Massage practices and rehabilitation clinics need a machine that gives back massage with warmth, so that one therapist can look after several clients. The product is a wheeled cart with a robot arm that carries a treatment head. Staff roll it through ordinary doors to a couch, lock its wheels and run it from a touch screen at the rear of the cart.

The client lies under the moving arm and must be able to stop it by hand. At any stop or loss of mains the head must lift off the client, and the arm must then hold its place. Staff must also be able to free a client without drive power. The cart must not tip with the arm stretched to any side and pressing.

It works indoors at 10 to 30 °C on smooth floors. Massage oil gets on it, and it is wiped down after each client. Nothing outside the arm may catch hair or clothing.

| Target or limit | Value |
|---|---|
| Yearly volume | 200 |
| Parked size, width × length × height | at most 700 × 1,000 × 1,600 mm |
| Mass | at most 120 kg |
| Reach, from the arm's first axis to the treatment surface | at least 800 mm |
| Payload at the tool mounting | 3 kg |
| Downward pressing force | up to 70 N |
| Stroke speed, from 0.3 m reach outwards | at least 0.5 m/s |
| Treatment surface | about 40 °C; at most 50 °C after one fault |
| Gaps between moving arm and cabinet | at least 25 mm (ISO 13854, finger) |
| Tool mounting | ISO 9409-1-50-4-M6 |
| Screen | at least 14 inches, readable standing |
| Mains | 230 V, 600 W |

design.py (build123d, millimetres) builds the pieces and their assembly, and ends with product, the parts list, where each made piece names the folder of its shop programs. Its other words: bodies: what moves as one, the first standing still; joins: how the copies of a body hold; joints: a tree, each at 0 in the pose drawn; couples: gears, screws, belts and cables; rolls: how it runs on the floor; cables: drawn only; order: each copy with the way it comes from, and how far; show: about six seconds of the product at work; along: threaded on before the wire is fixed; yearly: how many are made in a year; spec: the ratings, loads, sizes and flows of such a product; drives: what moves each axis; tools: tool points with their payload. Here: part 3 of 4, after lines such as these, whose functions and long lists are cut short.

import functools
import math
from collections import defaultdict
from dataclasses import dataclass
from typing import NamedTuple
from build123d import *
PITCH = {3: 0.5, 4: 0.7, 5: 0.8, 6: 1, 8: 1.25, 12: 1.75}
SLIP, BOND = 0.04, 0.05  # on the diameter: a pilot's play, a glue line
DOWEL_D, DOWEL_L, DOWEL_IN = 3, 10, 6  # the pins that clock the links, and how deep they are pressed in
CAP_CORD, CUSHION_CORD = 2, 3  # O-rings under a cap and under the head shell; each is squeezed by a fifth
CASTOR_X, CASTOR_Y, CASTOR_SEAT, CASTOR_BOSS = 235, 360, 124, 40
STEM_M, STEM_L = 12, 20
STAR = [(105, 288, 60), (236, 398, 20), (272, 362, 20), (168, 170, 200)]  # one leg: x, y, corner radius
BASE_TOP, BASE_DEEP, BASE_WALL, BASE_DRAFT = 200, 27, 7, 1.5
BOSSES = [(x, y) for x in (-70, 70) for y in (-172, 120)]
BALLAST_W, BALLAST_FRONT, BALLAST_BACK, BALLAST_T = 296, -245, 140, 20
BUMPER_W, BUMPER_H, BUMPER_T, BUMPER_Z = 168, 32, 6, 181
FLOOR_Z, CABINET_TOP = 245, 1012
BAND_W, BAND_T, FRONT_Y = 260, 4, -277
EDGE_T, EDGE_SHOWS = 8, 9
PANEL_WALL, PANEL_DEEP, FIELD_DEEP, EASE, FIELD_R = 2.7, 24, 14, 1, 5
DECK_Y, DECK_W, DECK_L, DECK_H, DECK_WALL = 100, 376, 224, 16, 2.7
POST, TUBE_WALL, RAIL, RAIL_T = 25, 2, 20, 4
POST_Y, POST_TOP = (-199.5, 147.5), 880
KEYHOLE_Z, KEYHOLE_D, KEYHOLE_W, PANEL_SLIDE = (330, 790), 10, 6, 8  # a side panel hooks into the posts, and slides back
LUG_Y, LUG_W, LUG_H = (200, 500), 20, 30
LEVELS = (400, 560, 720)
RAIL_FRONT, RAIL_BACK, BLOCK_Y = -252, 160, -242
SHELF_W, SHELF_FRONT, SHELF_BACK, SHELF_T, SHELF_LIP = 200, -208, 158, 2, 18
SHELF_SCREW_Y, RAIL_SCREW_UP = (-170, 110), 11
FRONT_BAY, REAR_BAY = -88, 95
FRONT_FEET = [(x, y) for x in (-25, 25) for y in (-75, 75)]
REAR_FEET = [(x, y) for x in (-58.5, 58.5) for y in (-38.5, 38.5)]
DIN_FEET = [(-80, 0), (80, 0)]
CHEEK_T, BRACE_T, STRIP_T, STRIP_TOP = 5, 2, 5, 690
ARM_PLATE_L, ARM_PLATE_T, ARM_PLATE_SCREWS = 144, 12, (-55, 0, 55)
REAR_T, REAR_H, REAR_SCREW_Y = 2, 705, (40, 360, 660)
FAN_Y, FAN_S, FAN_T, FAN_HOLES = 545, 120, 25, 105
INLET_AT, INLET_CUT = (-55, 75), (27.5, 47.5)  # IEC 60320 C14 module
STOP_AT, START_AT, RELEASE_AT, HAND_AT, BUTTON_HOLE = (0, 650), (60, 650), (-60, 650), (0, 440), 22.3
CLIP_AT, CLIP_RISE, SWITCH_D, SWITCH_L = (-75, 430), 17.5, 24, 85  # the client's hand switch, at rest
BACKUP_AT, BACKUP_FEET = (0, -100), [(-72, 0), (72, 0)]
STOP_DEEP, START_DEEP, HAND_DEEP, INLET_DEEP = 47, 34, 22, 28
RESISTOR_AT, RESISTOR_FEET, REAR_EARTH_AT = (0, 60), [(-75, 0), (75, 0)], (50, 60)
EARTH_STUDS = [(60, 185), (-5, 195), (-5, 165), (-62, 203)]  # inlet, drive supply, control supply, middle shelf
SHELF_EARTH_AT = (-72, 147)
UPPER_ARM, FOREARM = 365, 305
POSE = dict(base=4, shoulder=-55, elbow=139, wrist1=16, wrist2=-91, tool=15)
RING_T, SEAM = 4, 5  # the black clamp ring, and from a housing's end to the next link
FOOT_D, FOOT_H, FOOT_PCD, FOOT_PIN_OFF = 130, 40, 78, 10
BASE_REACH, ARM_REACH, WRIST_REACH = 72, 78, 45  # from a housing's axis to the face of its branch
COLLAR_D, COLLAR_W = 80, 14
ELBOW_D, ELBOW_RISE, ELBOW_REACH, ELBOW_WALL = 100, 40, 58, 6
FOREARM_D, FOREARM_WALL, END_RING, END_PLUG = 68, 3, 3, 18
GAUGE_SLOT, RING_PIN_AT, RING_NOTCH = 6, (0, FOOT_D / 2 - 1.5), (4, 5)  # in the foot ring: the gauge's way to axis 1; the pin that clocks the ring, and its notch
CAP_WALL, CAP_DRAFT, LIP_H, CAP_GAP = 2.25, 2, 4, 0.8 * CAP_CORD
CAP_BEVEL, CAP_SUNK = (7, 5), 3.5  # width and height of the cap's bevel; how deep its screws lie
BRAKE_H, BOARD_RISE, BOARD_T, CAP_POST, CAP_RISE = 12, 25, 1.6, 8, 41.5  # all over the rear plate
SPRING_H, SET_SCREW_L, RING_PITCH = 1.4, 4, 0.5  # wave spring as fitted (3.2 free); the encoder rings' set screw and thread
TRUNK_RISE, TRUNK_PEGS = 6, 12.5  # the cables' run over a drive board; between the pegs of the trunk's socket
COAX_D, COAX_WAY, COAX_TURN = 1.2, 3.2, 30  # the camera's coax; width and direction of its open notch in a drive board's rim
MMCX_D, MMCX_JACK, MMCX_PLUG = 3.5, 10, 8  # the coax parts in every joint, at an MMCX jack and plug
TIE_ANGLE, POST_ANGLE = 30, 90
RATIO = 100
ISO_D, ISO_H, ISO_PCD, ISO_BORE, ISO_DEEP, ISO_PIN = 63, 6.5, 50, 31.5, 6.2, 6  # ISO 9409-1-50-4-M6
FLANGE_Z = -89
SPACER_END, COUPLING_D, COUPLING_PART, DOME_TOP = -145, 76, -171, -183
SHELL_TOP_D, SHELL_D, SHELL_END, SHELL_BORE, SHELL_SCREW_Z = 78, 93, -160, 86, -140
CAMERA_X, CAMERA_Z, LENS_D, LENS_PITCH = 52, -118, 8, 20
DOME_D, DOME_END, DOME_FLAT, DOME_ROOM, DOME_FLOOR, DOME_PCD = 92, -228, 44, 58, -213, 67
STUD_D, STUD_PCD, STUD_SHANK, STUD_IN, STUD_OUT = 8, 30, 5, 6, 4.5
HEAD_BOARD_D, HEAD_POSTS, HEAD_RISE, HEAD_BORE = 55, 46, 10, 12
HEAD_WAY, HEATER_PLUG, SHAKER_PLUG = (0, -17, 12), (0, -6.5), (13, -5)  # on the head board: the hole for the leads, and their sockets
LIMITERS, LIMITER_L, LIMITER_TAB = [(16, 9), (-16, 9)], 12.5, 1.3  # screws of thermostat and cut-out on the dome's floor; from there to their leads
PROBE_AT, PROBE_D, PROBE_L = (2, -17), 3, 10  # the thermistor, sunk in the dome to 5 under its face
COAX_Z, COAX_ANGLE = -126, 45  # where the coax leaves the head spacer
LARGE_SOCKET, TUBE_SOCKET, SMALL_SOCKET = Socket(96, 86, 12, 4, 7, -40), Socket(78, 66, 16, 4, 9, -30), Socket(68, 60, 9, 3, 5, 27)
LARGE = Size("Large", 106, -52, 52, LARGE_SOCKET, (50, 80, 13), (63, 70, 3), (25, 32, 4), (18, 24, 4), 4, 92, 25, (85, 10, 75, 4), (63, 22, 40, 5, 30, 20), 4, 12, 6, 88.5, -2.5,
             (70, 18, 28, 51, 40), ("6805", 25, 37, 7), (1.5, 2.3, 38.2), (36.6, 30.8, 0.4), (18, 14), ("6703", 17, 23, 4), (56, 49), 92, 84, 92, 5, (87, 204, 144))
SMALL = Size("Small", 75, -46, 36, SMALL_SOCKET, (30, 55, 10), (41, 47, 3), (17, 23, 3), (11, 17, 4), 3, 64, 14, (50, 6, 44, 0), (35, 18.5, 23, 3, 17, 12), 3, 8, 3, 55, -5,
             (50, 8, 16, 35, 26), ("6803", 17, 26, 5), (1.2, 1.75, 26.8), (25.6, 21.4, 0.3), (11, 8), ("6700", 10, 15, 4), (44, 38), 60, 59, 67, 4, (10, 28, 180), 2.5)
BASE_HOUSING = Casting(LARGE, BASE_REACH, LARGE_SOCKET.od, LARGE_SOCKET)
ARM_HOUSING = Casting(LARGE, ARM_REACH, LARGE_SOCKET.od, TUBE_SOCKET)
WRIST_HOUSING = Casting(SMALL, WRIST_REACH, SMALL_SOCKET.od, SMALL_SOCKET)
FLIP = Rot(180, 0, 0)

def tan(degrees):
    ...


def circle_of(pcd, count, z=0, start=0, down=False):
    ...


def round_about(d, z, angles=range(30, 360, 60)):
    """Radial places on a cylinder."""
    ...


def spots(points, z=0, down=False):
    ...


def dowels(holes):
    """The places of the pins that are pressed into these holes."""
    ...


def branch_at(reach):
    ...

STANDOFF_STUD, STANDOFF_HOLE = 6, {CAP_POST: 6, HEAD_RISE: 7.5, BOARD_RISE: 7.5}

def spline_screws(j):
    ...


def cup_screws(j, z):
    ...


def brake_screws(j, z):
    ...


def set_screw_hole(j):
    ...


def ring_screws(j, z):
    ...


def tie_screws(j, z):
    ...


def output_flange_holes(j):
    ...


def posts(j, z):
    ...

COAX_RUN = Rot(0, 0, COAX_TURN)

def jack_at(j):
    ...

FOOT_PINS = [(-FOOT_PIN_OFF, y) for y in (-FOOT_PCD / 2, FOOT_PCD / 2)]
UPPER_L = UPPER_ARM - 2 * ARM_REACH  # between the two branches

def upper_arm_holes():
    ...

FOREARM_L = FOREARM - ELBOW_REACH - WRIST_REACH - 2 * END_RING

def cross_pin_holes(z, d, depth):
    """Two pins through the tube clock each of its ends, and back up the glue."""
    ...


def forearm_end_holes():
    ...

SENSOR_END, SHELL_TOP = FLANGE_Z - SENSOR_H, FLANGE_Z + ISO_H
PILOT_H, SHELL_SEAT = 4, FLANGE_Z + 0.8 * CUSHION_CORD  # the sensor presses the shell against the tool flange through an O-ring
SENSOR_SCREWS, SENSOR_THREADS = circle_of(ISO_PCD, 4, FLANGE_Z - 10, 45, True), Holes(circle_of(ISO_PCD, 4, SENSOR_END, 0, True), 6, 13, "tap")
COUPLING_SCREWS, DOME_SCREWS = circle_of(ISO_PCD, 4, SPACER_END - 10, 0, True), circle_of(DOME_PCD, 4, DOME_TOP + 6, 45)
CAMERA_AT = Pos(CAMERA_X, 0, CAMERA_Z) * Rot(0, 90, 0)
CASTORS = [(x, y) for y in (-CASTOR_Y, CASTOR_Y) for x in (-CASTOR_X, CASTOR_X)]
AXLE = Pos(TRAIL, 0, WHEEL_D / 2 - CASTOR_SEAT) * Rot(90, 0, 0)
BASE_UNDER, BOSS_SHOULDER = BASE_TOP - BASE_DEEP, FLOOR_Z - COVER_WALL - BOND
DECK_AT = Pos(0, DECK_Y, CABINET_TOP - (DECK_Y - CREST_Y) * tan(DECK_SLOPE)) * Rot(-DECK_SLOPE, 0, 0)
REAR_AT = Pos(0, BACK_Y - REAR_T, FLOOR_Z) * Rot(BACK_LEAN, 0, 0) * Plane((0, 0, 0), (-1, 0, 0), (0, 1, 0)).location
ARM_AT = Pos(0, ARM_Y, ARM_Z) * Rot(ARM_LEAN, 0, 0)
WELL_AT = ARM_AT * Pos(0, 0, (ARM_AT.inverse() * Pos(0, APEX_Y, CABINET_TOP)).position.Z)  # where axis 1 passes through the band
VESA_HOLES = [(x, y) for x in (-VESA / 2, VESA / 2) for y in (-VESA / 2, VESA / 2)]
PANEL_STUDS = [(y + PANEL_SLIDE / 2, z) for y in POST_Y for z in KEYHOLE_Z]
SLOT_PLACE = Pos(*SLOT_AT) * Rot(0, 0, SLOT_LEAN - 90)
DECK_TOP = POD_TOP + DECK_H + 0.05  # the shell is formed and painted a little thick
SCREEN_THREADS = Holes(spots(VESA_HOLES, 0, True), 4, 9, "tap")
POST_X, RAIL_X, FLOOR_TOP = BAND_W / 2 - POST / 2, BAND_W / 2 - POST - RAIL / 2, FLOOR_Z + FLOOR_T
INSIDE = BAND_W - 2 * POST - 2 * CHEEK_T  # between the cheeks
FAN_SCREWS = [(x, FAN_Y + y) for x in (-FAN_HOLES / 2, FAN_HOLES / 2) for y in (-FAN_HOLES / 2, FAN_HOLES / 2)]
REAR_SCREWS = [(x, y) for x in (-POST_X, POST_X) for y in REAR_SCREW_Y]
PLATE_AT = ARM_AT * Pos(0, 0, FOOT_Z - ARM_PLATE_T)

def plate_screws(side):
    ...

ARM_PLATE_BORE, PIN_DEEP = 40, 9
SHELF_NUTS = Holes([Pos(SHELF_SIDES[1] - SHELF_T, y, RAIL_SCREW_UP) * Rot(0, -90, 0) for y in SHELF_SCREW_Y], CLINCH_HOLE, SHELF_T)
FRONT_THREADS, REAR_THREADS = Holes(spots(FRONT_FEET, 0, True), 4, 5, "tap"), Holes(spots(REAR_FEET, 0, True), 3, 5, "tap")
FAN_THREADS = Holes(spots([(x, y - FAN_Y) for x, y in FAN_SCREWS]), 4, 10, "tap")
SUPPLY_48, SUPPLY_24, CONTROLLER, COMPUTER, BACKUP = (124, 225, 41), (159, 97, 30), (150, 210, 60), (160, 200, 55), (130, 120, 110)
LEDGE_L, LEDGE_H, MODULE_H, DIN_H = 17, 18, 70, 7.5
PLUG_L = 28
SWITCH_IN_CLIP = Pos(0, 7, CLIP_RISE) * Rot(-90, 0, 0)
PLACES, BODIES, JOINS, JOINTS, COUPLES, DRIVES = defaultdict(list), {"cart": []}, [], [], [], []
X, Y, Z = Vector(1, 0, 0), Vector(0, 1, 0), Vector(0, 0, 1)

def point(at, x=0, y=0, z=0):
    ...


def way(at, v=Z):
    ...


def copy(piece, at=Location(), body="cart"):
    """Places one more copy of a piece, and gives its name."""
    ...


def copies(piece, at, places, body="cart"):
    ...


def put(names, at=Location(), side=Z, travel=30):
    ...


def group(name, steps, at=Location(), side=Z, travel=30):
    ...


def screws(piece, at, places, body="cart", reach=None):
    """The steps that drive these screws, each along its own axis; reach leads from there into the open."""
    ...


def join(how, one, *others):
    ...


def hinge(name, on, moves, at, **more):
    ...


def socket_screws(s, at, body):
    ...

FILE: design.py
def build_joint(name, c, piece, at, out, link, driven, span, reach=None):
    """One joint: its housing at at, on body link; its output at out, on body driven. Gives the steps that build it, and those that close it once it is on the arm."""
    j, rotor = c.j, name + " rotor"
    fixed = lambda what, where=Location(): copy(f"{j.name} {what}", at * where, link)
    spinning = lambda what, where=Location(): copy(f"{j.name} {what}", at * where, rotor)
    output = lambda what, where=Location(): copy(f"{j.name} {what}", out * where, driven)
    cup_screw, spline_screw, ring_screw, tie_screw = (("Steel screw M6x20", "Steel screw M4x16", "Sunk screw M4x12", "Screw M3x50") if j is LARGE
                                                      else ("Steel screw M3x12", "Steel screw M3x12", "Sunk screw M3x10", "Screw M3x35"))
    housing, flange, tube, can, shaft, plate = copy(piece, at, link), output("output flange"), output("cable tube"), fixed("motor can"), spinning("rotor shaft"), fixed("rear plate")
    stator, magnets, wave, cup, ring = fixed("stator"), spinning("rotor"), spinning("wave generator"), output("flexspline"), fixed("clamp ring")
    brake, dowel = [fixed("brake"), spinning("brake hub"), spinning("brake disc")], copies("Pin 3x10", out, dowels(output_flange_holes(j)), driven)
    coils = [fixed("end winding", Pos(0, 0, j.stack) * FLIP), fixed("end winding", Pos(0, 0, j.stack + j.motor[1]))]
    front, rear = ([spinning("bearing inner ring", Pos(0, 0, z)), fixed("bearing outer ring", Pos(0, 0, z))] for z in (j.front, j.rear))
    steady = [output("tube bearing inner ring", Pos(0, 0, j.steady)), spinning("tube bearing outer ring", Pos(0, 0, j.steady))]
    output_seal, shaft_seal = fixed("output seal", Pos(0, 0, j.end - 0.2 - j.seal[2])), fixed("shaft seal", Pos(0, 0, j.wall) * FLIP)
    tube_seal = spinning("tube seal", Pos(0, 0, j.seat) * FLIP)
    board, reader, guide = fixed("drive board", Pos(0, 0, j.board)), fixed("encoder reader"), fixed("cable guide")
    join("glue", flange, tube)
    join("glue", can, stator)
    join("glue", shaft, magnets)
    join("press", shaft, front[0], rear[0], wave)
    join("press", can, front[1], shaft_seal)
    join("press", wave, tube_seal)
    join("press", ring, output_seal)
    join("press", flange, *dowel)
    join("solder", board, reader)  # both rings stop on shoulders, 0.5 below it
    join("glue", board, guide)
    coax = [copy("Coax jack", at * jack_at(j), link), copy("Coax plug", at * jack_at(j) * Pos(0, 0, MMCX_JACK), link)]
    join("snap", guide, coax[0])
    join("snap", can, snap := fixed("snap ring", Pos(0, 0, j.front_top)))
    nearer = driven in ("cart", "turret")  # the first two joints stand on their outputs
    # The controller narrows these ranges wherever the arm would meet the cabinet or itself
    hinge(name, *((driven, link) if nearer else (link, driven)), at, range=[v - POSE[name] for v in span])
    hinge(rotor, link, rotor, at)
    COUPLES.append({"follows": rotor, "drive": name, "ratio": RATIO if nearer else -RATIO, "between": [wave, cup], "unit": True})
    # The ratings are those of the gear; the motor gives them at 70% efficiency.
    DRIVES.append({"joint": name, "by": [stator, magnets], "rated": j.rating[0], "peak": j.rating[1], "speed": j.rating[2], "brake": True})
    # For service, the output encoder ring and the three tie screws free the whole motor; the set screw then frees the brake.
    motor = [put(can), put(front, at), put(snap, at, Z, 40), put([stator, *coils], at), *group(name + " shaft", [put(shaft), put(magnets, at), put(rear, at)], at, Z, 60),
             put(shaft_seal, at, -Z), *group(name + " wave generator", [put(wave), put(tube_seal, at, -Z)], at, -Z), put(plate, at), put(fixed("wave spring", Pos(0, 0, j.rear_top)), at),
             put(brake, at), *screws("Screw M3x16", at, brake_screws(j, j.plate + BRAKE_H), link),
             put(spinning("motor encoder ring"), at), *screws("Set screw M3x4", at, set_screw_hole(j).places, rotor)]
    build = [put(housing), put([fixed("roller bearing outer ring"), output("roller bearing inner ring")], at, -Z), *group(name + " ring", [put(ring), put(output_seal, at)], at, -Z),
             *screws(ring_screw, at, ring_screws(j, j.end - RING_T), link),
             *group(name + " output", [put(flange), put(dowel, at, -Z), put(output("cable liner"), at), put(tube, at, Z, 130)], at, -Z, 130),
             put(output("inner clamp"), at, Z, 110), put(cup, at, Z, 110), *screws(cup_screw, out, cup_screws(j, j.cup_z + j.cup[3]), driven),
             put(fixed("circular spline"), at, Z, 90), *screws(spline_screw, at, spline_screws(j), link),
             *group(name + " motor", motor, at, Z, 90), *screws(tie_screw, at, tie_screws(j, j.plate), link),
             put(steady, at), put(output("output encoder ring"), at), put(copies("Board standoff", at, posts(j, j.plate), link), at)]
    return build, [*group(name + " board", [put(board), put(reader, at, -Z), put(guide, at)], at), put(coax, at), put(copies("Cap standoff", at, posts(j, j.board + BOARD_T), link), at),
                   put(fixed("cap seal", Pos(0, 0, j.rim + CAP_GAP / 2)), at, Z, 40), put(fixed("cap"), at, Z, 40), *screws("Cap screw M3x8", at, posts(j, j.top - CAP_SUNK), link, reach)]


# The frame of each joint's housing (J) and of its output (O).
WRIST_STEP = Pos(0, 0, SMALL.face - WRIST_REACH) * Rot(0, -90, 0)
O1 = ARM_AT
J1 = O1 * Rot(0, 0, POSE["base"])
O2 = J1 * branch_at(BASE_REACH - LARGE.face)
J2 = O2 * Rot(0, 0, 180 + POSE["shoulder"])
J3 = J2 * Pos(UPPER_ARM, 0, 0) * Rot(0, 0, 180)
O3 = J3 * Rot(0, 0, 180 + POSE["elbow"])
ELBOW_AT = O3 * Pos(0, 0, LARGE.face - ELBOW_RISE)
J4 = ELBOW_AT * Pos(FOREARM, 0, 0) * Rot(0, 180, 0)
O4 = J4 * Rot(0, 0, 180 + POSE["wrist1"])
J5 = O4 * WRIST_STEP
O5 = J5 * Rot(0, 0, POSE["wrist2"])
J6 = O5 * WRIST_STEP
O6 = J6 * Rot(0, 0, 180 + POSE["tool"])


def build_head():
    one = lambda piece, where=Location(): copy(piece, O6 * where, "head")
    flange, shell, camera, dome, pin = one("Tool flange"), one("Head shell"), one("Camera", CAMERA_AT), one("Dome"), one("Pin 6x12", Pos(ISO_PCD / 2, 0, FLANGE_Z - 6))
    socket, plug, heater, shaker = one("Coupling socket"), one("Coupling plug"), one("Heater", Pos(0, 0, DOME_FLOOR + 1)), one("Vibration motor", Pos(0, 0, DOME_FLOOR))
    probe, limiters = one("Thermistor", Pos(*PROBE_AT, DOME_FLOOR - PROBE_L)), [one(piece, p) for piece, p in zip(("Thermostat", "Thermal cut-out"), spots(LIMITERS, DOME_FLOOR))]
    magnet = one("Coupling magnet", Pos(0, 0, COUPLING_PART))
    studs, deck = copies("Massage stud", O6, circle_of(STUD_PCD, 6, DOME_END, 0, True), "head"), DOME_FLOOR + HEAD_RISE
    join("press", flange, pin)
    join("glue", shell, camera)
    join("glue", dome, heater, shaker, probe, *studs)
    join("glue", socket, magnet)
    join("magnet", magnet, plug)
    applicator = [put(dome), put(studs, O6, -Z), put(heater, O6, Z, 40), put([shaker, probe, *limiters], O6, Z, 45), *screws("Screw M3x6", O6, spots(LIMITERS, DOME_FLOOR + LIMITER_TAB), "head"),
                  put(copies("Short standoff", O6, circle_of(HEAD_POSTS, 3, DOME_FLOOR, POST_ANGLE), "head"), O6, Z, 40), put(one("Head board", Pos(0, 0, deck)), O6),
                  *screws("Screw M3x6", O6, circle_of(HEAD_POSTS, 3, deck + BOARD_T, POST_ANGLE), "head"), put(plug, O6), *screws("Screw M3x12", O6, DOME_SCREWS, "head")]
    return [put(flange, O6, -Z), *socket_screws(SMALL_SOCKET, O6 * Pos(0, 0, SMALL.face), "head"), put(pin, O6, -Z),
            *group("shell", [put(shell), put(camera, O6, -X, 16)], O6, -Z), put(one("Shell cushion", Pos(0, 0, (FLANGE_Z + SHELL_SEAT) / 2)), O6, -Z, 80),
            put(one("Force sensor"), O6, -Z, 80), *screws("Screw M6x16", O6, SENSOR_SCREWS, "head"),
            put(one("Head spacer"), O6, -Z, 60), put([socket, magnet], O6, -Z), *screws("Screw M6x50", O6, COUPLING_SCREWS, "head"), put(one("Shell ring"), O6, -Z, 40),
            *screws("Sunk screw M3x8", O6, round_about(SHELL_D, SHELL_SCREW_Z), "head"), *group("applicator", applicator, O6, -Z)]


def build_arm():
    (base, shoulder, elbow, wrist1, wrist2, tool), closing = zip(
        build_joint("base", BASE_HOUSING, "Base housing", J1, O1, "turret", "cart", (-175, 175)),
        build_joint("shoulder", ARM_HOUSING, "Arm housing", J2, O2, "upper arm", "turret", (-175, 175)),
        build_joint("elbow", ARM_HOUSING, "Arm housing", J3, O3, "upper arm", "forearm", (-150, 150)),
        build_joint("wrist1", WRIST_HOUSING, "Wrist housing", J4, O4, "forearm", "inner wrist", (-175, 175)),
        build_joint("wrist2", WRIST_HOUSING, "Wrist housing", J5, O5, "inner wrist", "outer wrist", (-175, 175), [250, 0, 0]),
        build_joint("tool", WRIST_HOUSING, "Wrist housing", J6, O6, "outer wrist", "head", (-175, 175)))
    upper, fore = J2 * branch_at(ARM_REACH), ELBOW_AT * branch_at(ELBOW_REACH)
    link, collars = copy("Upper arm", upper, "upper arm"), copies("Collar", upper, [Location(), Pos(0, 0, UPPER_L - COLLAR_W)], "upper arm")
    pins = copies("Pin 3x10", upper, dowels(upper_arm_holes()), "upper arm")
    join("press", link, *pins)
    upper_link = [put(link), put([collars[0], pins[0]], upper, -Z), put([collars[1], pins[1]], upper)]
    tube = copy("Forearm tube", fore * Pos(0, 0, END_RING), "forearm")
    fore_tube = [put(tube)]
    for at in (fore, fore * Pos(0, 0, FOREARM_L + 2 * END_RING) * Rot(0, 180, 0)):
        end, across = copy("Forearm end", at, "forearm"), [at * p for p in cross_pin_holes(END_RING + END_PLUG / 2, FOREARM_D, DOWEL_L).places]
        pins = copies("Pin 3x10", at, dowels(forearm_end_holes()[:2]), "forearm") + [copy("Pin 3x10", p * FLIP, "forearm") for p in across]
        join("glue", tube, end)
        join("press", end, *pins)
        fore_tube += [put(end, at, -Z), put(pins[0], at, -Z), *[put(pin, p) for pin, p in zip(pins[1:], across)]]
    branch = lambda c, at, body: socket_screws(c.socket, at * branch_at(c.reach), body)
    # The cables are threaded as the links go together, the coax first; boards and caps come last, and the coax is plugged together over each board.
    return [put(copy("Foot", O1)), *group("base joint", base, O1), *socket_screws(LARGE_SOCKET, O1 * Pos(0, 0, LARGE.face), "cart"),
            *group("shoulder joint", shoulder, O2), *branch(BASE_HOUSING, J1, "turret"), *group("upper link", upper_link, upper),
            *branch(ARM_HOUSING, J2, "upper arm"), *group("elbow joint", elbow, upper), *branch(ARM_HOUSING, J3, "upper arm"),
            *group("fore link", [put(copy("Elbow", ELBOW_AT, "forearm")), *group("fore tube", fore_tube, fore), *socket_screws(SMALL_SOCKET, fore, "forearm")], O3, -Z),
            *socket_screws(LARGE_SOCKET, ELBOW_AT * Pos(0, 0, ELBOW_RISE), "forearm"),
            *group("wrist1 joint", wrist1, fore), *branch(WRIST_HOUSING, J4, "forearm"), *group("wrist2 joint", wrist2, O4, -Z), *branch(WRIST_HOUSING, J5, "inner wrist"),
            *group("tool joint", tool, O5, -Z), *branch(WRIST_HOUSING, J6, "outer wrist"), *build_head(), *sum(closing, [])]


WHEELS = []


def build_base():
    base, cover = copy("Base"), copy("Base cover")
    steps = [put(base)]
    for k, (x, y) in enumerate(CASTORS, 1):
        at, fork, wheels = Pos(x, y, CASTOR_SEAT) * Rot(0, 0, -90), f"castor {k}", f"wheels {k}"
        stem, body = copy("Castor stem", at), copy("Castor body", at, fork)
        tyres, hub = copies("Castor tyre", at, [AXLE, AXLE * FLIP], wheels), copy("Castor hub", at * AXLE, wheels)
        hinge(fork, "cart", fork, at)
        hinge(wheels, fork, wheels, at * AXLE, holds_by=[body, tyres[0]])  # the foot brake; its pedal is drawn fixed
        WHEELS.append([wheels, *tyres])
        steps.append(put([stem, body, *tyres, hub], side=-Z))
    face = Pos(0, -STAR[0][1] + 0.5, CASTOR_SEAT - 10) * Rot(90 - BASE_DRAFT, 0, 0) * Pos(0, BUMPER_Z - CASTOR_SEAT + 10, 0)
    bumper = copy("Bumper", face)
    join("glue", base, bumper, cover)  # the cover on the shoulders of the bosses
    under = BASE_UNDER - 3 - BALLAST_T
    return [*steps, put(copy("Ballast", Pos(0, 0, under)), side=-Z), *screws("Sunk screw M8x35", Location(), spots(BOSSES, under, True)), put(cover, travel=100), put(bumper, face)]


SIDE_VIEW, FROM_BEHIND = Plane.YZ.location, [0, 430, 0]


def build_frame():
    floor = copy("Floor", Pos(0, 0, FLOOR_Z))
    posts_ = {(side, y): copy("Post", Pos(side * POST_X, y, 0)) for side in (-1, 1) for y in POST_Y}
    brace, plate = copy("Brace", Pos(0, POST_Y[0] - POST / 2, 0) * Rot(90, 0, 0)), copy("Deck plate", DECK_AT * Pos(0, 0, -BAND_T - CHEEK_T))
    join("weld", floor, *posts_.values())  # MIG, in a jig; the arm plate is screwed in for this, and sets the cheeks apart
    steps = [put(floor), put(list(posts_.values()))]
    for side in (-1, 1):
        rails = [copy("Rail", Plane((side * (RAIL_X + RAIL / 2), 0, z - RAIL_T), -X if side > 0 else Z, Y).location) for z in LEVELS]
        cheek, strip = copy("Cheek", Pos(side * (INSIDE + CHEEK_T) / 2 - CHEEK_T / 2, 0, 0) * SIDE_VIEW), copy("Rear strip", REAR_AT * Pos(-side * POST_X, 0, 0))
        for y in POST_Y:
            join("weld", posts_[side, y], *rails, cheek)
        join("weld", strip, floor, cheek)
        join("weld", posts_[side, POST_Y[0]], brace)
        join("weld", cheek, plate)
        steps += [put([*rails, cheek], side=-side * X), put(strip, side=side * X)]
    join("press", plate, grommet := copy("Grommet", PLACES["Deck plate"][0]))
    return [*steps, put(brace, side=-Y, travel=50), *group("deck plate", [put(plate), put(grommet, DECK_AT, -Z)], DECK_AT)]


def on_shelf(level_, bay, x=0):
    return Pos(x, bay, LEVELS[level_] + SHELF_T)


DIN_MODULES = [("Circuit breaker", 36, -56), ("Drive protector", 12, -31.5), ("Contactor", 27, -11.5), ("Contactor", 27, 16), ("Safety relay", 22.5, 41.5), ("Terminal block", 22, 64)]
BREAKER, PROTECTOR, FIRST, SECOND, RELAY, BLOCKS = range(6)


def build_shelves():
    steps = []
    for k, (front, rear) in enumerate((("Drive supply", "Control supply"), ("Arm controller", None), ("Computer", "Head driver"))):
        height, at, back = Pos(0, 0, LEVELS[k]), on_shelf(k, FRONT_BAY), on_shelf(k, REAR_BAY)
        shelf, nuts = copy("Shelf", height), copies("Clinch nut M4", height, SHELF_NUTS.places)
        join("press", shelf, *nuts)
        load = [put(shelf), put(nuts, side=-X), put(copy(front, at)), *screws("Button screw M4x6", at, spots(FRONT_FEET, -SHELF_T, True))]
        if rear:
            load += [put(copy(rear, back)), *screws("Screw M3x6", back, spots(REAR_FEET, -SHELF_T, True))]
        else:
            rail, modules = copy("DIN rail", back), [copy(piece, back * Pos(x, 0, 0)) for piece, _, x in DIN_MODULES]
            join("clamp", rail, *modules)
            load += [*group("DIN modules", [put(rail), *[put(one, side=X, travel=170) for one in modules]]), *screws("Button screw M4x8", back, spots(DIN_FEET, 1)),
                     put(copies("Nut M4", back, spots(DIN_FEET, -SHELF_T, True)), side=-Z)]
            stud = height * Pos(*SHELF_EARTH_AT, SHELF_T)  # this shelf carries the breaker; its bare zinc earths DIN rail and controller too
            load += [*screws("Button screw M4x10", stud, [Pos(0, 0, -SHELF_T) * FLIP]), put(copy("Earth lug", stud * Rot(0, 0, 90))),
                     put(copy("Toothed washer", stud * Pos(0, 0, 1))), put(copy("Nut M4", stud * Pos(0, 0, 1.5)))]
        steps += [*group(f"shelf {k + 1}", load, side=Y, travel=430), *screws("Button screw M4x10", height, [p * FLIP * Pos(0, 0, SHELF_T + RAIL_T) for p in SHELF_NUTS.places])]
    return steps

def build_band():
    band, well, grille = copy("Front band"), copy("Arm well", WELL_AT), copy("Intake grille")
    places = [Pos(side * (RAIL_X + RAIL / 2), BLOCK_Y, z + RAIL_SCREW_UP) * Plane((0, 0, 0), Y, side * X).location for side in (-1, 1) for z in LEVELS[::2]]
    blocks = copies("Band block", Location(), places)
    join("glue", band, well, grille, *blocks)  # the blocks while they are screwed to the frame, which sets their places
    screen, top = DECK_AT * Pos(0, 0, DECK_TOP - DECK_H + DECK_WALL), DECK_AT * Pos(0, 0, DECK_TOP) * FLIP
    return [put(blocks, side=-Y, travel=50), *screws("Button screw M4x12", Location(), [p * Pos(0, 0, EDGE_T) for p in places]),
            *group("band", [put(band), put(well, WELL_AT), put(grille, Rot(-45, 0, 0))], Rot(65, 0, 0), Z, 500),
            put(copy("Deck housing", DECK_AT), DECK_AT), put(copy("Deck shell", top), DECK_AT), put(copy("Touch screen", screen), DECK_AT),
            *screws("Screw M4x65", DECK_AT, spots(VESA_HOLES, -BAND_T - CHEEK_T, True), reach=[0, 250, -100])]


def build_side(side):
    low = BAND_W / 2 if side > 0 else -BAND_W / 2 - EDGE_T
    outer = Pos(side * (BAND_W / 2 + EDGE_T + 2 * BOND), 0, 0)
    frame = copy("Edge frame", Pos(low, 0, 0) * SIDE_VIEW)
    panel = copy("Right side panel" if side > 0 else "Left side panel", outer * Plane((0, 0, 0), side * Y, side * X).location)
    insert = copy("Slot insert", outer * Pos(side * (PANEL_DEEP - PANEL_WALL), 0, 0) * SIDE_VIEW * SLOT_PLACE * Rot(90 - 90 * side, 0, 0))
    inward = [Pos(side * BAND_W / 2, y, z) * Rot(0, -side * 90, 0) for y, z in PANEL_STUDS]
    locks = [REAR_AT * Pos(-side * POST_X, y, 0) * Rot(0, 0, 90 + 90 * side) for y in LUG_Y]
    inserts, lugs = copies("Insert M4", Location(), inward), [copy("Panel lug", p * Pos(0, 0, -STRIP_T - EDGE_T)) for p in locks]
    lug_inserts = [copy("Insert M4", p * Pos(0, 0, -STRIP_T)) for p in locks]
    join("press", frame, *inserts)  # knurled inserts that are melted in
    for lug, one in zip(lugs, lug_inserts):
        join("press", lug, one)
    join("glue", panel, frame, insert)
    join("glue", frame, *lugs)
    name = "right side" if side > 0 else "left side"
    fitted = [put(panel), put(insert, side=-side * X), put(frame, side=-side * X), put(inserts + lugs, side=-side * X), put(lug_inserts, REAR_AT),
              put(copies("Keyhole stud", Location(), inward), side=-side * X)]
    return [{"group": name, "steps": fitted}, {"put": ["@" + name], "path": [[0, -PANEL_SLIDE, 0], [40 * side, 0, 0]]}, *screws("Sunk screw M4x12", Location(), locks)]


def build_rear():
    on = lambda xy, z=REAR_T: REAR_AT * Pos(*xy, z)
    panel, inlet, fan = copy("Rear panel", REAR_AT), copy("Mains inlet", on(INLET_AT)), on((0, FAN_Y), 0)
    clip, switch = copy("Switch clip", on(CLIP_AT)), copy("Hand switch", on(CLIP_AT) * SWITCH_IN_CLIP)
    join("snap", panel, inlet)
    join("clamp", clip, switch)
    hinge("fan", "cart", "fan", fan)
    JOINTS.append({"name": "stop", "type": "slide", "on": "cart", "moves": "stop", "at": point(on(STOP_AT)), "axis": way(REAR_AT, -Z), "range": [0, 5],
                   "holds_by": ["Stop button-1", "Stop head-1"]})
    fitted = [put(panel), put(inlet, REAR_AT, Z, 40), put([copy("Fan frame", fan), copy("Fan rotor", fan, "fan")], REAR_AT, -Z),
              *screws("Button screw M4x10", REAR_AT, spots(FAN_SCREWS, REAR_T)),
              put([copy("Stop button", on(STOP_AT)), copy("Stop head", on(STOP_AT), "stop")], REAR_AT, Z, 55),
              put([copy("Start button", on(START_AT)), copy("Release button", on(RELEASE_AT)), copy("Hand switch socket", on(HAND_AT))], REAR_AT, Z, 55),
              put(copies("Button nut", REAR_AT, spots([STOP_AT, START_AT, RELEASE_AT, HAND_AT], 0, True)), REAR_AT, -Z, 55),
              put(clip, REAR_AT), *screws("Button screw M4x10", on(CLIP_AT), [Pos(0, 0, 3)]), put(copy("Nut M4", on(CLIP_AT, 0) * FLIP), REAR_AT, -Z),
              *screws("Button screw M4x8", REAR_AT, spots([REAR_EARTH_AT], REAR_T)), put(copy("Earth lug", on(REAR_EARTH_AT, 0) * Rot(0, 0, 90) * FLIP), REAR_AT, -Z),
              put(copy("Toothed washer", on(REAR_EARTH_AT, -1) * FLIP), REAR_AT, -Z), put(copy("Nut M4", on(REAR_EARTH_AT, -1.5) * FLIP), REAR_AT, -Z)]
    return [*group("rear", fitted, REAR_AT, Z, 60), *screws("Button screw M4x6", REAR_AT, spots(REAR_SCREWS, REAR_T)),
            put(switch, REAR_AT, Y, SWITCH_L), put(copy("Hand switch plug", on(HAND_AT)), REAR_AT)]


def build_robot():
    resistor, backup, plate = Pos(*RESISTOR_AT, FLOOR_TOP), Pos(*BACKUP_AT, FLOOR_TOP), copy("Arm plate", PLATE_AT)
    pins = copies("Pin 5x14", PLATE_AT, spots(FOOT_PINS, ARM_PLATE_T - PIN_DEEP)) + copies("Pin 3x10", PLATE_AT, spots([RING_PIN_AT], ARM_PLATE_T - DOWEL_IN))
    join("press", plate, *pins, relief := copy("Trunk grommet", PLATE_AT))
    return [*build_base(), *group("frame", build_frame()), *screws("Screw M8x20", Location(), spots(BOSSES, FLOOR_TOP)),
            put(copy("Braking resistor", resistor)), *screws("Button screw M4x8", resistor, spots(RESISTOR_FEET, 2), reach=FROM_BEHIND),
            put(copy("Back-up unit", backup), side=X, travel=220), *screws("Button screw M4x8", backup, spots(BACKUP_FEET, 2), reach=FROM_BEHIND),
            put(copies("Earth lug", Location(), [p * Rot(0, 0, 180) for p in spots(EARTH_STUDS, FLOOR_TOP)])),
            put(copies("Toothed washer", Location(), spots(EARTH_STUDS, FLOOR_TOP + 1))), *screws("Button screw M4x6", Location(), spots(EARTH_STUDS, FLOOR_TOP + 1.5)),
            *group("mount", [put(plate), put(pins, PLATE_AT)], PLATE_AT),
            *screws("Steel screw M6x16", PLATE_AT, [p * Pos(0, 0, CHEEK_T) for side in (-1, 1) for p in plate_screws(side)]),
            *build_band(), put(copy("Foot ring", O1), O1, Z, 60), *group("arm", build_arm(), ARM_AT, Z, 60), *screws("Steel screw M6x25", PLATE_AT, circle_of(FOOT_PCD, 4, 0, 45, True)),
            put(relief, PLATE_AT, -Z, 16), *build_shelves(), *build_side(-1), *build_side(1), *build_rear()]


ORDER = build_robot()


# ================================================================ cables
# In a joint the trunk is a sleeve of loose cores that twist; their contacts go into the plugs after threading
# Every lead to a board has 80 mm to spare: it is plugged in with the board in the hand, and the loop then lies beside the brake; it is drawn taut
# The trunk goes into the guide's clip once it is plugged in; what it has to spare there goes back down the cable tube.
# The arm comes off with its trunk and coax, whose plugs pass the split grommet's hole.
def cable(d, finish, *stops):
    """A cable through corners (body, point), bent round each at three diameters or more."""
    points, through = [Vector(p) for _, p in stops], []
    for k, (body, _) in enumerate(stops):
        before, after = ((points[n] - points[n - 1]).normalized() for n in (max(k, 1), min(k + 1, len(stops) - 1)))
        back = 3.2 * d * tan(before.get_angle(after) / 2)
        ends = [(points[k] - before * back, before), (points[k] + after * back, after)] if back > 0.01 else [(points[k], after)]
        through += [[body, [round(v, 2) for v in p], [round(v, 4) for v in t]] for p, t in ends]
    return {"d": d, "finish": finish, "through": through}


def via(body, at, *points):
    return [(body, point(at, *p)) for p in points]


def down_the_tube(j, at, link, driven):
    """From the socket on top of a drive board, through the guide's clip, and out through the output flange."""
    high = j.board + BOARD_T + TRUNK_RISE
    return via(link, at, (0, -j.bend - 3, high), (0, j.trunk_y, high), (0, j.trunk_y, j.plate)) + via(driven, at, (0, 0, j.face + 10))


def out_the_branch(j, at, link):
    """From the socket under a drive board, beside the motor can, into the branch."""
    return via(link, at, (j.side_r, 0, j.board - 1), (j.side_r, 0, j.ledge + 3))


def from_the_jack(j, at, link, driven):
    """A length of coax, from its jack down the cable tube. Between boards it lies in the trunk's sleeve."""
    high, beside = j.board + BOARD_T + TRUNK_RISE, j.tube[1] / 2 - 1
    return via(link, at * COAX_RUN, (j.jack_r, 0, high), (beside, 0, high)) + via(driven, at, (0, 0, j.face + 10))


def from_the_plug(j, at, link):
    """A length of coax, from its plug down through the notch in the board's rim, and into the branch."""
    high = j.board + BOARD_T + TRUNK_RISE
    return (via(link, at * COAX_RUN, (j.jack_r + MMCX_JACK + MMCX_PLUG, 0, high), (j.coax_r, 0, high), (j.coax_r, 0, j.board - 10))
            + via(link, at, (j.side_r, 0, j.plate + 2), (j.side_r, 0, j.ledge + 5)))


def joint_leads(j, at, link):
    x, r = -j.lead_r, j.brake[0] / 2 - 2
    return [*[cable(1.8, "red silicone", *via(link, at, (x + 4, y, j.coil_top), (x + 4, y, j.coil_top + 2.4), (x - 0.5, y, j.plate), (x - 0.5, y, j.board - 0.5))) for y in (-2, 0, 2)],
            *[cable(1.2, "white silicone", *via(link, at * Rot(0, 0, 120), (r, y, j.plate + BRAKE_H), (r, y, j.board - 0.5))) for y in (-1, 1)]]


def pair(lead, apart):
    """Two cores side by side."""
    return [{**lead, "through": [[body, [round(c + k * step / 2, 2) for c, step in zip(p, apart)], t] for body, p, t in lead["through"]]} for k in (-1, 1)]


def cart(*points):
    return [("cart", p) for p in points]


def terminal(level_, bay, size, x):
    return x, bay + size[1] / 2 - LEDGE_L / 2, LEVELS[level_] + SHELF_T + LEDGE_H


def module(k, side, dx=0, row=32):
    return DIN_MODULES[k][2] + dx, REAR_BAY + side * row, LEVELS[1] + SHELF_T + MODULE_H - 20


def over(d, finish, a, b, high):
    """Up from one terminal, across, and down to another on the same shelf."""
    return cable(d, finish, *cart(a, (*a[:2], high), (*b[:2], high), b))


def behind(d, finish, a, high_a, b, high_b, y=168):
    """Up from a terminal, back to the gap behind the shelves, and on to a terminal on another level."""
    return cable(d, finish, *cart(a, (*a[:2], high_a), (a[0], y, high_a), (b[0], y, high_b), (*b[:2], high_b), b))


def round_the_fan(a, b, y, low, high=765):
    """A power lead between the middle and the top shelf, which climbs beside the fan."""
    return cable(3, "red pvc", *cart(a, (*a[:2], low), (a[0], y, low), (b[0], y, low), (b[0], y, high), (*b[:2], high), b))


def from_rear(d, finish, xy, deep, *rest):
    return cable(d, finish, *via("cart", REAR_AT, (*xy, REAR_T - deep), (*xy, REAR_T - deep - 3.3 * d)), *cart(*rest))


def arm_cables():
    control = terminal(1, FRONT_BAY, CONTROLLER, -66)
    grey, video, under_foot, out = "grey pur", terminal(2, FRONT_BAY, COMPUTER, -50), point(ARM_AT, 0, 0, -235), O6 * Rot(0, 0, COAX_ANGLE)
    coax = [cart(video, (*video[:2], 800), under_foot) + from_the_jack(LARGE, J1, "turret", "cart")[::-1],
            from_the_plug(LARGE, J1, "turret") + from_the_jack(LARGE, J2, "upper arm", "turret")[::-1],
            from_the_plug(LARGE, J2, "upper arm") + from_the_plug(LARGE, J3, "upper arm")[::-1],
            from_the_jack(LARGE, J3, "upper arm", "forearm") + via("forearm", ELBOW_AT, (0, 0, 0)) + from_the_plug(SMALL, J4, "forearm")[::-1],
            from_the_jack(SMALL, J4, "forearm", "inner wrist") + from_the_plug(SMALL, J5, "inner wrist")[::-1],
            from_the_jack(SMALL, J5, "inner wrist", "outer wrist") + from_the_plug(SMALL, J6, "outer wrist")[::-1],
            from_the_jack(SMALL, J6, "outer wrist", "head") + via("head", out, (0, 0, COAX_Z), (38, 0, COAX_Z)) + via("head", O6, (35, 2, COAX_Z), (CAMERA_X - 10, 0, COAX_Z))]
    return [*[cable(COAX_D, "black pvc", *length) for length in coax],
            cable(5, grey, *cart(control, (*control[:2], 690), (-68, 174, 690), (-70, 174, 800), under_foot), *down_the_tube(LARGE, J1, "turret", "cart")[::-1]),
            cable(5, grey, *out_the_branch(LARGE, J1, "turret"), *down_the_tube(LARGE, J2, "upper arm", "turret")[::-1]),
            cable(5, grey, *out_the_branch(LARGE, J2, "upper arm"), *out_the_branch(LARGE, J3, "upper arm")[::-1]),
            cable(5, grey, *down_the_tube(LARGE, J3, "upper arm", "forearm"), *via("forearm", ELBOW_AT, (0, 0, 0)), *out_the_branch(SMALL, J4, "forearm")[::-1]),
            cable(4, grey, *down_the_tube(SMALL, J4, "forearm", "inner wrist"), *out_the_branch(SMALL, J5, "inner wrist")[::-1]),
            cable(4, grey, *down_the_tube(SMALL, J5, "inner wrist", "outer wrist"), *out_the_branch(SMALL, J6, "outer wrist")[::-1]),
            cable(4, grey, *down_the_tube(SMALL, J6, "outer wrist", "head"), *via("head", O6, (0, 0, SPACER_END + PILOT_H))),
            *[lead for j, at, link in ((LARGE, J1, "turret"), (LARGE, J2, "upper arm"), (LARGE, J3, "upper arm"), (SMALL, J4, "forearm"), (SMALL, J5, "inner wrist"),
                                       (SMALL, J6, "outer wrist")) for lead in joint_leads(j, at, link)]]


def head_cables():
    top, (_, way_y, _) = DOME_FLOOR + HEAD_RISE + BOARD_T, HEAD_WAY
    arch_over = lambda x, y, high, plug: [(x, y, top + high), (plug[0], plug[1], top + high), (plug[0], plug[1], top)]
    (stat_x, screw_y), (cut_x, _) = LIMITERS
    ends, patch, low, high = screw_y - LIMITER_L, 2 - DOME_ROOM / 2, DOME_FLOOR + 1.8, DOME_FLOOR + 3.5
    to_heater_plug = lambda x: arch_over(x, way_y, 13.5, (x, HEATER_PLUG[1]))
    heat = [[(cut_x + 1, ends, high), (cut_x + 1, way_y, high), (-3, way_y, high), *to_heater_plug(-3)],  # board, cut-out, thermostat, heater and back to the board
            [(cut_x + 3, ends, low), (cut_x + 3, -12, low), (stat_x - 3, -12, low), (stat_x - 3, ends, low)],
            [(stat_x - 1, ends, high), (stat_x - 1, -21, high), (3, -21, high), (3, patch, high)],
            [(-1, patch, high), (-1, way_y, high), *to_heater_plug(-1)]]
    return [cable(3, "grey pur", *via("head", O6, (0, 0, DOME_TOP - 2), (0, 0, top))), *[cable(1.2, "red silicone", *via("head", O6, *lead)) for lead in heat],
            *[cable(1, "white silicone", *via("head", O6, (PROBE_AT[0] + side / 2, way_y, DOME_FLOOR), *to_heater_plug(PROBE_AT[0] + side))) for side in (-1, 1)],
            *[cable(1.2, "white silicone", *via("head", O6, (x, -9.7, DOME_FLOOR + 3.5), (x, way_y + 3, DOME_FLOOR + 3.5), *arch_over(x, way_y + 3, 11.5, (SHAKER_PLUG[0], SHAKER_PLUG[1] + dy))))
              for x, dy in ((1.5, 1), (3, -1))],
            cable(2, "black pvc", *via("head", O6, (10, 0, SENSOR_END + 5), (10, 0, SPACER_END + PILOT_H)))]


def cabinet_cables():
    drive, small, driver = (lambda x: terminal(0, FRONT_BAY, SUPPLY_48, x)), (lambda x: terminal(0, REAR_BAY, SUPPLY_24, x)), (lambda x: terminal(2, REAR_BAY, SUPPLY_24, x))
    control, computer = (lambda x: terminal(1, FRONT_BAY, CONTROLLER, x)), (lambda x: terminal(2, FRONT_BAY, COMPUTER, x))
    backup = lambda x: (x, BACKUP_AT[1] + (BACKUP[1] - LEDGE_L) / 2, FLOOR_TOP + LEDGE_H)
    resistor = lambda x: (x, RESISTOR_AT[1], FLOOR_TOP + 20)
    mains, power, signal, earth = "brown pvc", "red pvc", "grey pvc", "green and yellow pvc"
    rear = lambda xy, z: point(REAR_AT, *xy, z)
    onto = lambda end, high: ((*end[:2], high), end)
    breaker, blocks, plug_end = module(BREAKER, 1, -12), module(BLOCKS, 1, 6), REAR_T + PLUG_L
    shelf_lug = SHELF_EARTH_AT[0], SHELF_EARTH_AT[1] + 13, LEVELS[1] + SHELF_T + 2
    (lug, *supply_lugs, to_shelf), door_lug = [(x - 13, y, FLOOR_TOP + 2) for x, y in EARTH_STUDS], (REAR_EARTH_AT[0], REAR_EARTH_AT[1] + 13)
    return [from_rear(5, mains, (INLET_AT[0], INLET_AT[1] + 10), INLET_DEEP, (-20, 165, 350), (-80, 180, 385), (-80, 180, 655), *onto(breaker, 655)),
            behind(4, mains, module(BREAKER, 1, -2), 640, drive(-54), 470, 175), behind(4, mains, module(BREAKER, 1, 10), 648, small(-42), 450, 184),
            behind(4, power, drive(-14), 470, backup(-14), 380, 172), behind(4, power, backup(-26), 388, module(PROTECTOR, -1), 660, 172),
            over(4, power, module(PROTECTOR, 1), module(FIRST, 1, 8), 640), over(4, power, module(FIRST, -1, 6), module(SECOND, -1, 6), 640),
            cable(4, power, *cart(*onto(module(SECOND, 1), 668)[::-1], *onto(control(16), 668))),
            behind(3, power, small(blocks[0]), 450, blocks, 640), behind(3, power, backup(56), 380, module(BLOCKS, 1), 650, 173),
            over(2, signal, module(RELAY, -1, -8), module(SECOND, -1, -8), 652), over(2, signal, module(RELAY, -1, -3), module(FIRST, -1, -6), 660),
            over(2, signal, module(FIRST, 1, -6, 26), module(SECOND, 1, -8, 26), 640),  # the reset loop, from one mirror contact to the other
            over(3, signal, module(RELAY, -1, 2), control(43.5), 645), over(2, power, module(BLOCKS, -1, -2), module(RELAY, -1, 7), 636), over(3, power, module(BLOCKS, -1, 5), control(69), 645),
            round_the_fan(module(SECOND, 1, 8), driver(67), 176, 668), round_the_fan(control(-36), driver(-74), 182, 676),
            behind(3, power, module(BLOCKS, 1, -7), 660, computer(73), 790, 168),
            behind(4, signal, control(-58), 680, computer(-72), 785, 165), over(3, signal, driver(-20), computer(-20), 780),
            cable(4, "black pvc", *cart(computer(0), (*computer(0)[:2], 850), point(DECK_AT, 0, 0, -70), point(DECK_AT, 0, 0, DECK_TOP - DECK_H + DECK_WALL))),
            *pair(from_rear(2, signal, STOP_AT, STOP_DEEP, (79, 120, 820), (79, 170, 800), (79, 170, 690), *onto(module(RELAY, 1, 8), 690)), (1.8, 1.2, 1.2)),
            *pair(from_rear(2, signal, START_AT, START_DEEP, (-80, 130, 830), (-80, 172, 810), (-80, 172, 700), *onto(module(RELAY, 1, -3), 700)), (1.8, 1.2, 1.2)),
            *pair(from_rear(2, signal, HAND_AT, HAND_DEEP, *onto(module(RELAY, 1, -8), 682)), (1.8, 1.2, 1.2)),
            cable(3, "black pur", *via("cart", REAR_AT, (*HAND_AT, plug_end), (*HAND_AT, plug_end + 15), (HAND_AT[0], 300, plug_end + 15), (CLIP_AT[0], 300, REAR_T + CLIP_RISE),
                                       (CLIP_AT[0], CLIP_AT[1] + 22 - SWITCH_L, REAR_T + CLIP_RISE))),  # 3 m, coiled; it is drawn short
            behind(3, power, backup(-2), 364, control(-22), 672, 179), behind(2, signal, backup(-38), 364, control(-42), 688, 162),  # logic rail; mains-fail and ready signals
            behind(3, signal, backup(34), 356, module(RELAY, 1, -5, 38), 660, 179),  # a mains-fail contact for each channel
            from_rear(3, power, (RELEASE_AT[0] - 5, RELEASE_AT[1]), STOP_DEEP, (94, 130, 830), (94, 176, 810), (94, 176, 372), *onto(backup(46), 372)),  # 48 V, start input
            from_rear(3, power, RELEASE_AT, STOP_DEEP, (88, 130, 830), (88, 176, 810), (88, 176, 708), *onto(control(56), 708)),  # brake line, out and back
            from_rear(2, signal, (RELEASE_AT[0] + 5, RELEASE_AT[1]), STOP_DEEP, (83, 130, 830), (83, 164, 810), (83, 164, 714), *onto(module(RELAY, 1, 3, 26), 714)),  # reset loop
            *pair(cable(1.5, power, *cart(rear((-40, FAN_Y - FAN_S / 2), -12), rear((-40, FAN_Y - FAN_S / 2 - 90), -12), (45, 180, 470), *onto(small(45), 470))), (2, 0, 0)),
            *pair(behind(2.5, power, control(25), 678, resistor(25), 300, 165), (3, 0, 0)), *pair(behind(1.5, signal, module(RELAY, 1, 3), 645, resistor(44), 310, 164), (2, 0, 0)),
            from_rear(3, earth, (INLET_AT[0], INLET_AT[1] - 12), INLET_DEEP, (20, 165, 280), (20, *lug[1:]), lug),
            *[cable(2.5, earth, *cart(a, (b[0], *a[1:]), (b[0], a[1], 458), *onto(b, 458))) for a, b in zip(supply_lugs, (drive(-32), small(-62)))],
            cable(2.5, earth, *cart(to_shelf, (-92, *to_shelf[1:]), (-92, 188, 500), (shelf_lug[0], 188, 530), (shelf_lug[0], 188, shelf_lug[2]), shelf_lug)),
            from_rear(3, earth, (INLET_AT[0] + 8, INLET_AT[1] - 12), INLET_DEEP, (0, 170, 335), (-door_lug[0], 195, 345), rear(door_lug, -2))]


# ================================================================ the pieces
WHITE, BLACK, TURQUOISE, BLUE, NAVY, SILVER = "#eef0f5", "#16181d", "#14b4dc", "#1478c8", "#3c4468", "#d9dce8"
ALLOY, CAST, STEEL, SKIN = "aluminium 6061-T6", "aluminium A356", "mild steel S235", "ABS V0"


def made(material, finish, *names):
    return {name: {"folder": name.lower().replace(" ", "_"), "material": material, "finish": finish} for name in names}


def bought(name, material, finish, grams, **more):
    return {"bought": name, "material": material, "finish": finish, "grams": grams, **more}


def thread(m, low, high, male=False, pitch=None):
    return {"male": male, "d": m, "pitch": pitch or PITCH[m], "from": [0, 0, low], "to": [0, 0, high]}


def tapped(h):
    return [{**thread(h.d, 0, 0), "from": point(p), "to": point(p, z=-h.depth)} for p in h.places]


def standoff(length, grams):
    return bought(f"male-female hexagon standoff M3 x {length} + 6, brass", "brass", "brass", grams,
                  threads=[thread(3, 0, -STANDOFF_STUD, True), thread(3, length, length - STANDOFF_HOLE[length])])


def joint_pieces(j):
    pick = lambda large, small: large if j is LARGE else small
    roller = "crossed roller bearing {} x {} x {}, sealed".format(*j.roller)
    gear = f"strain wave reducer, hollow cup component set {j.gear}, high torque, {RATIO} to 1, {j.rating[0]} N m"
    motor = f"frameless torque motor {j.motor[0]} x {j.motor[1]}, bore {j.motor[4]}, 48 V, {pick('1.25 N m, 8.2 A', '0.25 N m, 3.4 A')}"
    brake = f"spring-applied brake {pick(1.3, 0.3)} N m, 48 V 5 W, hollow, {j.brake[0]} x {BRAKE_H}, with splined hub"
    seal = lambda sizes, grams: bought("slim rotary shaft seal {} x {} x {}, for grease, nbr".format(*sizes), "rubber", "black rubber", grams)
    spring = "wave spring washer {} x {} x {}, ".format(*j.spring) + f"{pick(60, 40)} N"
    slim = "thin section bearing {}, {} x {} x {}".format(*j.tube_bearing)
    pieces = {"roller bearing outer ring": bought(roller, "bearing steel", "ground steel", pick(157, 70)), "roller bearing inner ring": bought(roller, "bearing steel", "ground steel", pick(113, 48)),
              "circular spline": bought(gear, "cast iron", "grey steel", pick(180, 45)), "flexspline": bought(gear, "alloy steel", "bright steel", pick(70, 18)),
              "wave generator": bought(gear, "bearing steel", "bright steel", pick(150, 30)),
              "stator": bought(motor, "laminated silicon steel", "steel", pick(161, 40)), "end winding": bought(motor, "copper, potted", "copper", pick(55, 20)),
              "rotor": bought(motor, "steel ring with neodymium magnets", "nickel", pick(112, 32)),
              "bearing inner ring": {"bought": f"BEARING {j.bearing[0]}"}, "bearing outer ring": {"bought": f"BEARING {j.bearing[0]}"},
              "tube bearing inner ring": bought(slim, "bearing steel", "ground steel", pick(1.6, 0.8)), "tube bearing outer ring": bought(slim, "bearing steel", "ground steel", pick(2.4, 1.1)),
              "snap ring": bought(f"bore circlip without lugs SB {j.bearing[2]} x {j.snap[0]}, groove {j.snap[2]}", "spring steel", "blackened steel", pick(2.9, 1.2)),
              "wave spring": bought(spring, "spring steel", "bright steel", pick(1, 0.365), flexible=True),
              "brake": bought(brake, "steel", "zinc steel", pick(125, 85)), "brake hub": bought(brake, "steel", "black steel", pick(14, 9)),
              "brake disc": bought(brake, "steel with friction linings", "black steel", pick(10, 5)),
              "motor encoder ring": bought(f"magnetic encoder ring {j.tube_bearing[2] + 14}, on a hub", "steel", "black steel", pick(32, 20), threads=tapped(set_screw_hole(j))),
              "output encoder ring": bought(f"magnetic encoder ring {j.tube_bearing[2] + 3.5}, absolute, on a threaded hub with four pin holes", "steel", "black steel", pick(4, 2.5),
                                            threads=[thread(j.tube_bearing[1], j.tube_end - 2.5, j.tube_end, pitch=RING_PITCH)]),
              "encoder reader": bought("two-track magnetic encoder reader module, 3.3 V, SPI", "epoxy", "black plastic", 0.4),
              "cable liner": bought(f"PTFE sleeve {j.tube[1] - 0.2} x 0.4, one end flared", "PTFE", "white plastic", pick(5.5, 2.5)),
              "output seal": seal(j.seal, pick(4, 2.3)), "shaft seal": seal(j.shaft_seal, pick(2.2, 1.1)), "tube seal": seal(j.tube_seal, pick(1.5, 1)),
              "cap seal": {"bought": f"ORING {j.d - 5}x{CAP_CORD}"}}
    own = lambda material, finish, *names: made(material, finish, *[f"{j.name} {name}" for name in names])
    return {**{f"{j.name} {name}": entry for name, entry in pieces.items()}, **own(ALLOY, "aluminium", "motor can", "rear plate"), **own(ALLOY, "grey anodised aluminium", "output flange"),
            **own(ALLOY, "black anodised aluminium", "clamp ring"), **own("steel C45", "steel", "rotor shaft"), **own("steel C45", "chrome", "cable tube"),
            **own("alloy steel 42CrMo4", "steel", "inner clamp"), **own("FR4", "green", "drive board"), **own("PA12", "white plastic", "cable guide"), **own("ABS", TURQUOISE + " plastic", "cap")}


# Steel screws are of class 12.9 and carry the joints' torque by friction; countersunk screws are of class 10.9.
# Threads in metal get a thread locker, as a dry patch on screws that pass through plastics; it is not listed as a join
SCREWS = {"Screw": ("ISO4762", "stainless steel"), "Steel screw": ("ISO4762", "blackened steel"), "Button screw": ("ISO7380", "stainless steel"), "Sunk screw": ("ISO10642", "blackened steel"),
          "Link screw": ("ISO10642", WHITE + " paint"), "Cap screw": ("ISO10642", TURQUOISE + " paint"),  # heads in view match their pieces
          "Set screw": ("ISO4026", "blackened steel")}
CASTOR, FAN, STOP = "twin-wheel castor 100, M12 x 20, brake, 80 kg", "axial fan 120 x 120 x 25, 24 V 4 W", "latching emergency stop switch, mushroom 40, for a 22 mm hole, 2 NC 6 A"
COUPLING = "quick coupling 76, robot side, ring magnet 60 N, 8 spring contacts"
HAND_SWITCH = "hand-held latching stop switch, 2 NC 24 V 1 A, with 3 m of coiled lead and an M12 plug"
BUTTON_THREAD = [thread(22, -REAR_T, -13, True, 1.5)]
PIECES = {
    **{name: {"bought": f"{standard} {name.split()[-1]}", "finish": finish} for kind, (standard, finish) in SCREWS.items() for name in PLACES if name.startswith(kind)},
    **joint_pieces(LARGE), **joint_pieces(SMALL),
    **made(CAST, WHITE + " paint", "Base housing", "Arm housing", "Wrist housing", "Elbow"), **made(ALLOY, WHITE + " paint", "Upper arm", "Forearm tube", "Tool flange"),
    **made(ALLOY, "aluminium", "Foot", "Foot ring"), **made("phenolic laminate", "brown plastic", "Head spacer"),
    **made(ALLOY, BLUE + " anodised aluminium", "Collar"), **made(ALLOY, "black anodised aluminium", "Forearm end", "Shell ring"),
    **made(ALLOY, "#1c3c6e anodised aluminium", "Dome"), **made("stainless steel 303", "stainless steel", "Massage stud"), **made("FR4", "green", "Head board"),
    **made("PA12", WHITE + " paint", "Head shell"), **made("PA12", BLACK + " paint", "Arm well", "Slot insert", "Intake grille"), **made("ABS", "#2a3458 plastic", "Deck housing"),
    **made("cast iron", BLACK + " paint", "Base"), **made(SKIN, WHITE + " plastic", "Base cover"), **made(SKIN, NAVY + " paint", "Front band"), **made("ABS", NAVY + " paint", "Bumper"),
    **made(SKIN, "black plastic", "Band block", "Panel lug"), **made(SKIN, BLUE + " paint", "Edge frame"), **made(SKIN, SILVER + " paint", "Left side panel", "Right side panel"),
    **made("ABS", "#8c9cc0 paint", "Deck shell"), **made(STEEL, NAVY + " paint", "Rear panel"), **made("galvanised steel DX51D", "zinc steel", "Shelf"),
    **made(STEEL, BLACK + " paint", "Ballast", "Floor", "Post", "Rail", "Cheek", "Brace", "Rear strip", "Deck plate"), **made(STEEL, "zinc steel", "Arm plate"),
    "Board standoff": standoff(BOARD_RISE, 5), "Short standoff": standoff(HEAD_RISE, 2.4), "Cap standoff": standoff(CAP_POST, 2),
    "Clinch nut M4": {"bought": "CLINCH M4"}, "Keyhole stud": bought("slotted shoulder screw DIN 923 M4 x 2.5", "steel", "zinc steel", 2, threads=[thread(4, 0, -6, True)]),
    "Pin 3x10": {"bought": "ISO2338 3x10"}, "Pin 5x14": {"bought": "ISO2338 5x14"}, "Pin 6x12": {"bought": "ISO2338 6x12"}, "Nut M4": {"bought": "ISO4032 M4"}, "Insert M4": {"bought": "INSERT M4x6"},
    **{name: bought("MMCX coax connector pair, 50 ohm, 6 GHz, crimped on 1.2 mm cable", "brass", "gold", 0.5) for name in ("Coax jack", "Coax plug")},
    "Shell cushion": {"bought": f"ORING {ISO_D}x{CUSHION_CORD}"},
    "Force sensor": bought("six-axis force and torque sensor 70 x 26.5, 400 N, 48 V 2 W, CAN", "aluminium", "aluminium", 280, threads=tapped(SENSOR_THREADS)),
    "Coupling socket": bought(COUPLING, "aluminium", "black anodised aluminium", 210), "Coupling magnet": bought(COUPLING, "neodymium magnet", "nickel", 36),
    "Coupling plug": bought("quick coupling 76, tool side, steel face, 8 contacts", "steel", "blackened steel", 190),
    "Camera": bought("stereo camera module 32 x 12, GMSL2, 12 V 2 W over its coax", "glass", "black plastic", 8),
    "Heater": bought("polyimide foil heater 174 x 25, 24 V 20 W, self-adhesive", "polyimide", "brown plastic", 2.5),
    "Thermistor": bought("NTC thermistor probe 3 x 10, 10 kilohm, 1%", "epoxy", "black plastic", 0.2),
    "Thermostat": bought("bimetal thermostat, opens at 43 C within 1.5 K, 24 V 2 A, TO-220 tab", "pps", "black plastic", 1.5),
    "Thermal cut-out": bought("thermal cut-out, opens at 48 C within 2 K, self-holding until its supply is off, 24 V 2 A, TO-220 tab", "pps", "black plastic", 1.5),
    "Vibration motor": bought("flat vibration motor 20 x 7, 24 V 1.5 W", "steel", "zinc steel", 12),
    "Castor stem": bought(CASTOR, "steel", "zinc steel", 110, threads=[thread(STEM_M, 0, STEM_L, True)]), "Castor body": bought(CASTOR, "pa6", "black plastic", 150),
    "Castor tyre": bought(CASTOR, "polyurethane", "black plastic", 50), "Castor hub": bought(CASTOR, "pa6", "white plastic", 150),
    "Touch screen": bought("15.6 inch open-frame touch screen, 12 V 10 W over USB-C, VESA 100", "glass", "black glass", 1100, threads=tapped(SCREEN_THREADS)),
    "Drive supply": bought("mains power supply 230 V to 48 V 600 W, 12.5 A, in a vented case", "aluminium", "aluminium", 950, threads=tapped(FRONT_THREADS)),
    "Control supply": bought("mains power supply 230 V to 24 V 150 W, 6.5 A, in a vented case", "aluminium", "aluminium", 480, threads=tapped(REAR_THREADS)),
    "Arm controller": bought("six-axis arm controller, 24 V 15 W, CAN, 48 V brake chopper, monitored 1 A brake output, two-channel monitor of force, torque, speed and joint angles, with a contact for each contactor's coil", "aluminium", "black paint", 1400, threads=tapped(FRONT_THREADS)),
    "Computer": bought("fanless computer 200 x 160 x 55, 24 V 45 W, with a GMSL2 camera input", "aluminium", "dark grey paint", 1700, threads=tapped(FRONT_THREADS)),
    "Head driver": bought("isolated head supply 48 V to 24 V 40 W with RS485 link", "aluminium", "aluminium", 420, threads=tapped(REAR_THREADS)),
    "Braking resistor": bought("braking resistor 10 ohm 100 W, aluminium case, with a 90 C thermal switch", "aluminium", "aluminium", 220),
    "Back-up unit": bought("DC back-up unit 48 V 12 A, sealed lead 1.2 Ah, with charger, fused outputs of 48 V 2 A and 24 V 6 A, two mains-fail contacts, ready contact, "
                           "start input and timed battery cut-off", "steel", "dark grey paint", 3000),
    "Drive protector": bought("electronic circuit breaker 48 V DC 12 A, DIN clip", "pa6", "grey plastic", 60),
    "DIN rail": bought("DIN rail 35 x 7.5, 176 long", "steel", "zinc steel", 58),
    "Circuit breaker": bought("two-pole circuit breaker 230 V 6 A, DIN clip", "pa6", "white plastic", 230),
    "Contactor": bought("DC contactor 25 A, coil 24 V, with an NC mirror contact, DIN clip", "pa6", "grey plastic", 190),
    "Safety relay": bought("two-channel safety relay 24 V, PL d, off-delay 0.5 s, DIN clip", "pa6", "yellow plastic", 160),
    "Terminal block": bought("distribution terminal block 24 V, DIN clip", "pa6", "grey plastic", 60),
    "Grommet": bought("push-in grommet for a 24 mm hole", "rubber", "black rubber", 2), "Toothed washer": bought("toothed lock washer M4", "spring steel", "zinc steel", 0.2),
    "Trunk grommet": bought("split strain-relief grommet for a 40 mm hole and a 5 mm cable", "rubber", "black rubber", 20),
    "Earth lug": bought("ring terminal M4, earth", "copper", "tin", 1),
    "Mains inlet": bought("IEC appliance inlet with switch, fuse and filter, C14, 10 A, snap-in, 2 mm", "pa6", "black plastic", 60),
    "Fan frame": bought(FAN, "pbt", "black plastic", 100, threads=tapped(FAN_THREADS)), "Fan rotor": bought(FAN, "pbt", "dark grey plastic", 70),
    "Stop button": bought(STOP, "pa6", "yellow plastic", 42, threads=BUTTON_THREAD), "Stop head": bought(STOP, "pa6", "red plastic", 14),
    "Start button": bought("panel push button 22 mm, momentary, 48 V 5 A", "stainless steel", "stainless steel", 30, threads=BUTTON_THREAD),
    "Release button": bought("guarded panel push button 22 mm, momentary, 1 changeover + 1 NO + 1 NC, break before make, 48 V 5 A", "pa6", "blue plastic", 45, threads=BUTTON_THREAD),
    "Hand switch socket": bought("panel socket 22 mm, four poles, 24 V, for the client's hand switch", "pa6", "black plastic", 15, threads=[*BUTTON_THREAD, thread(12, 2, -10, pitch=1)]),
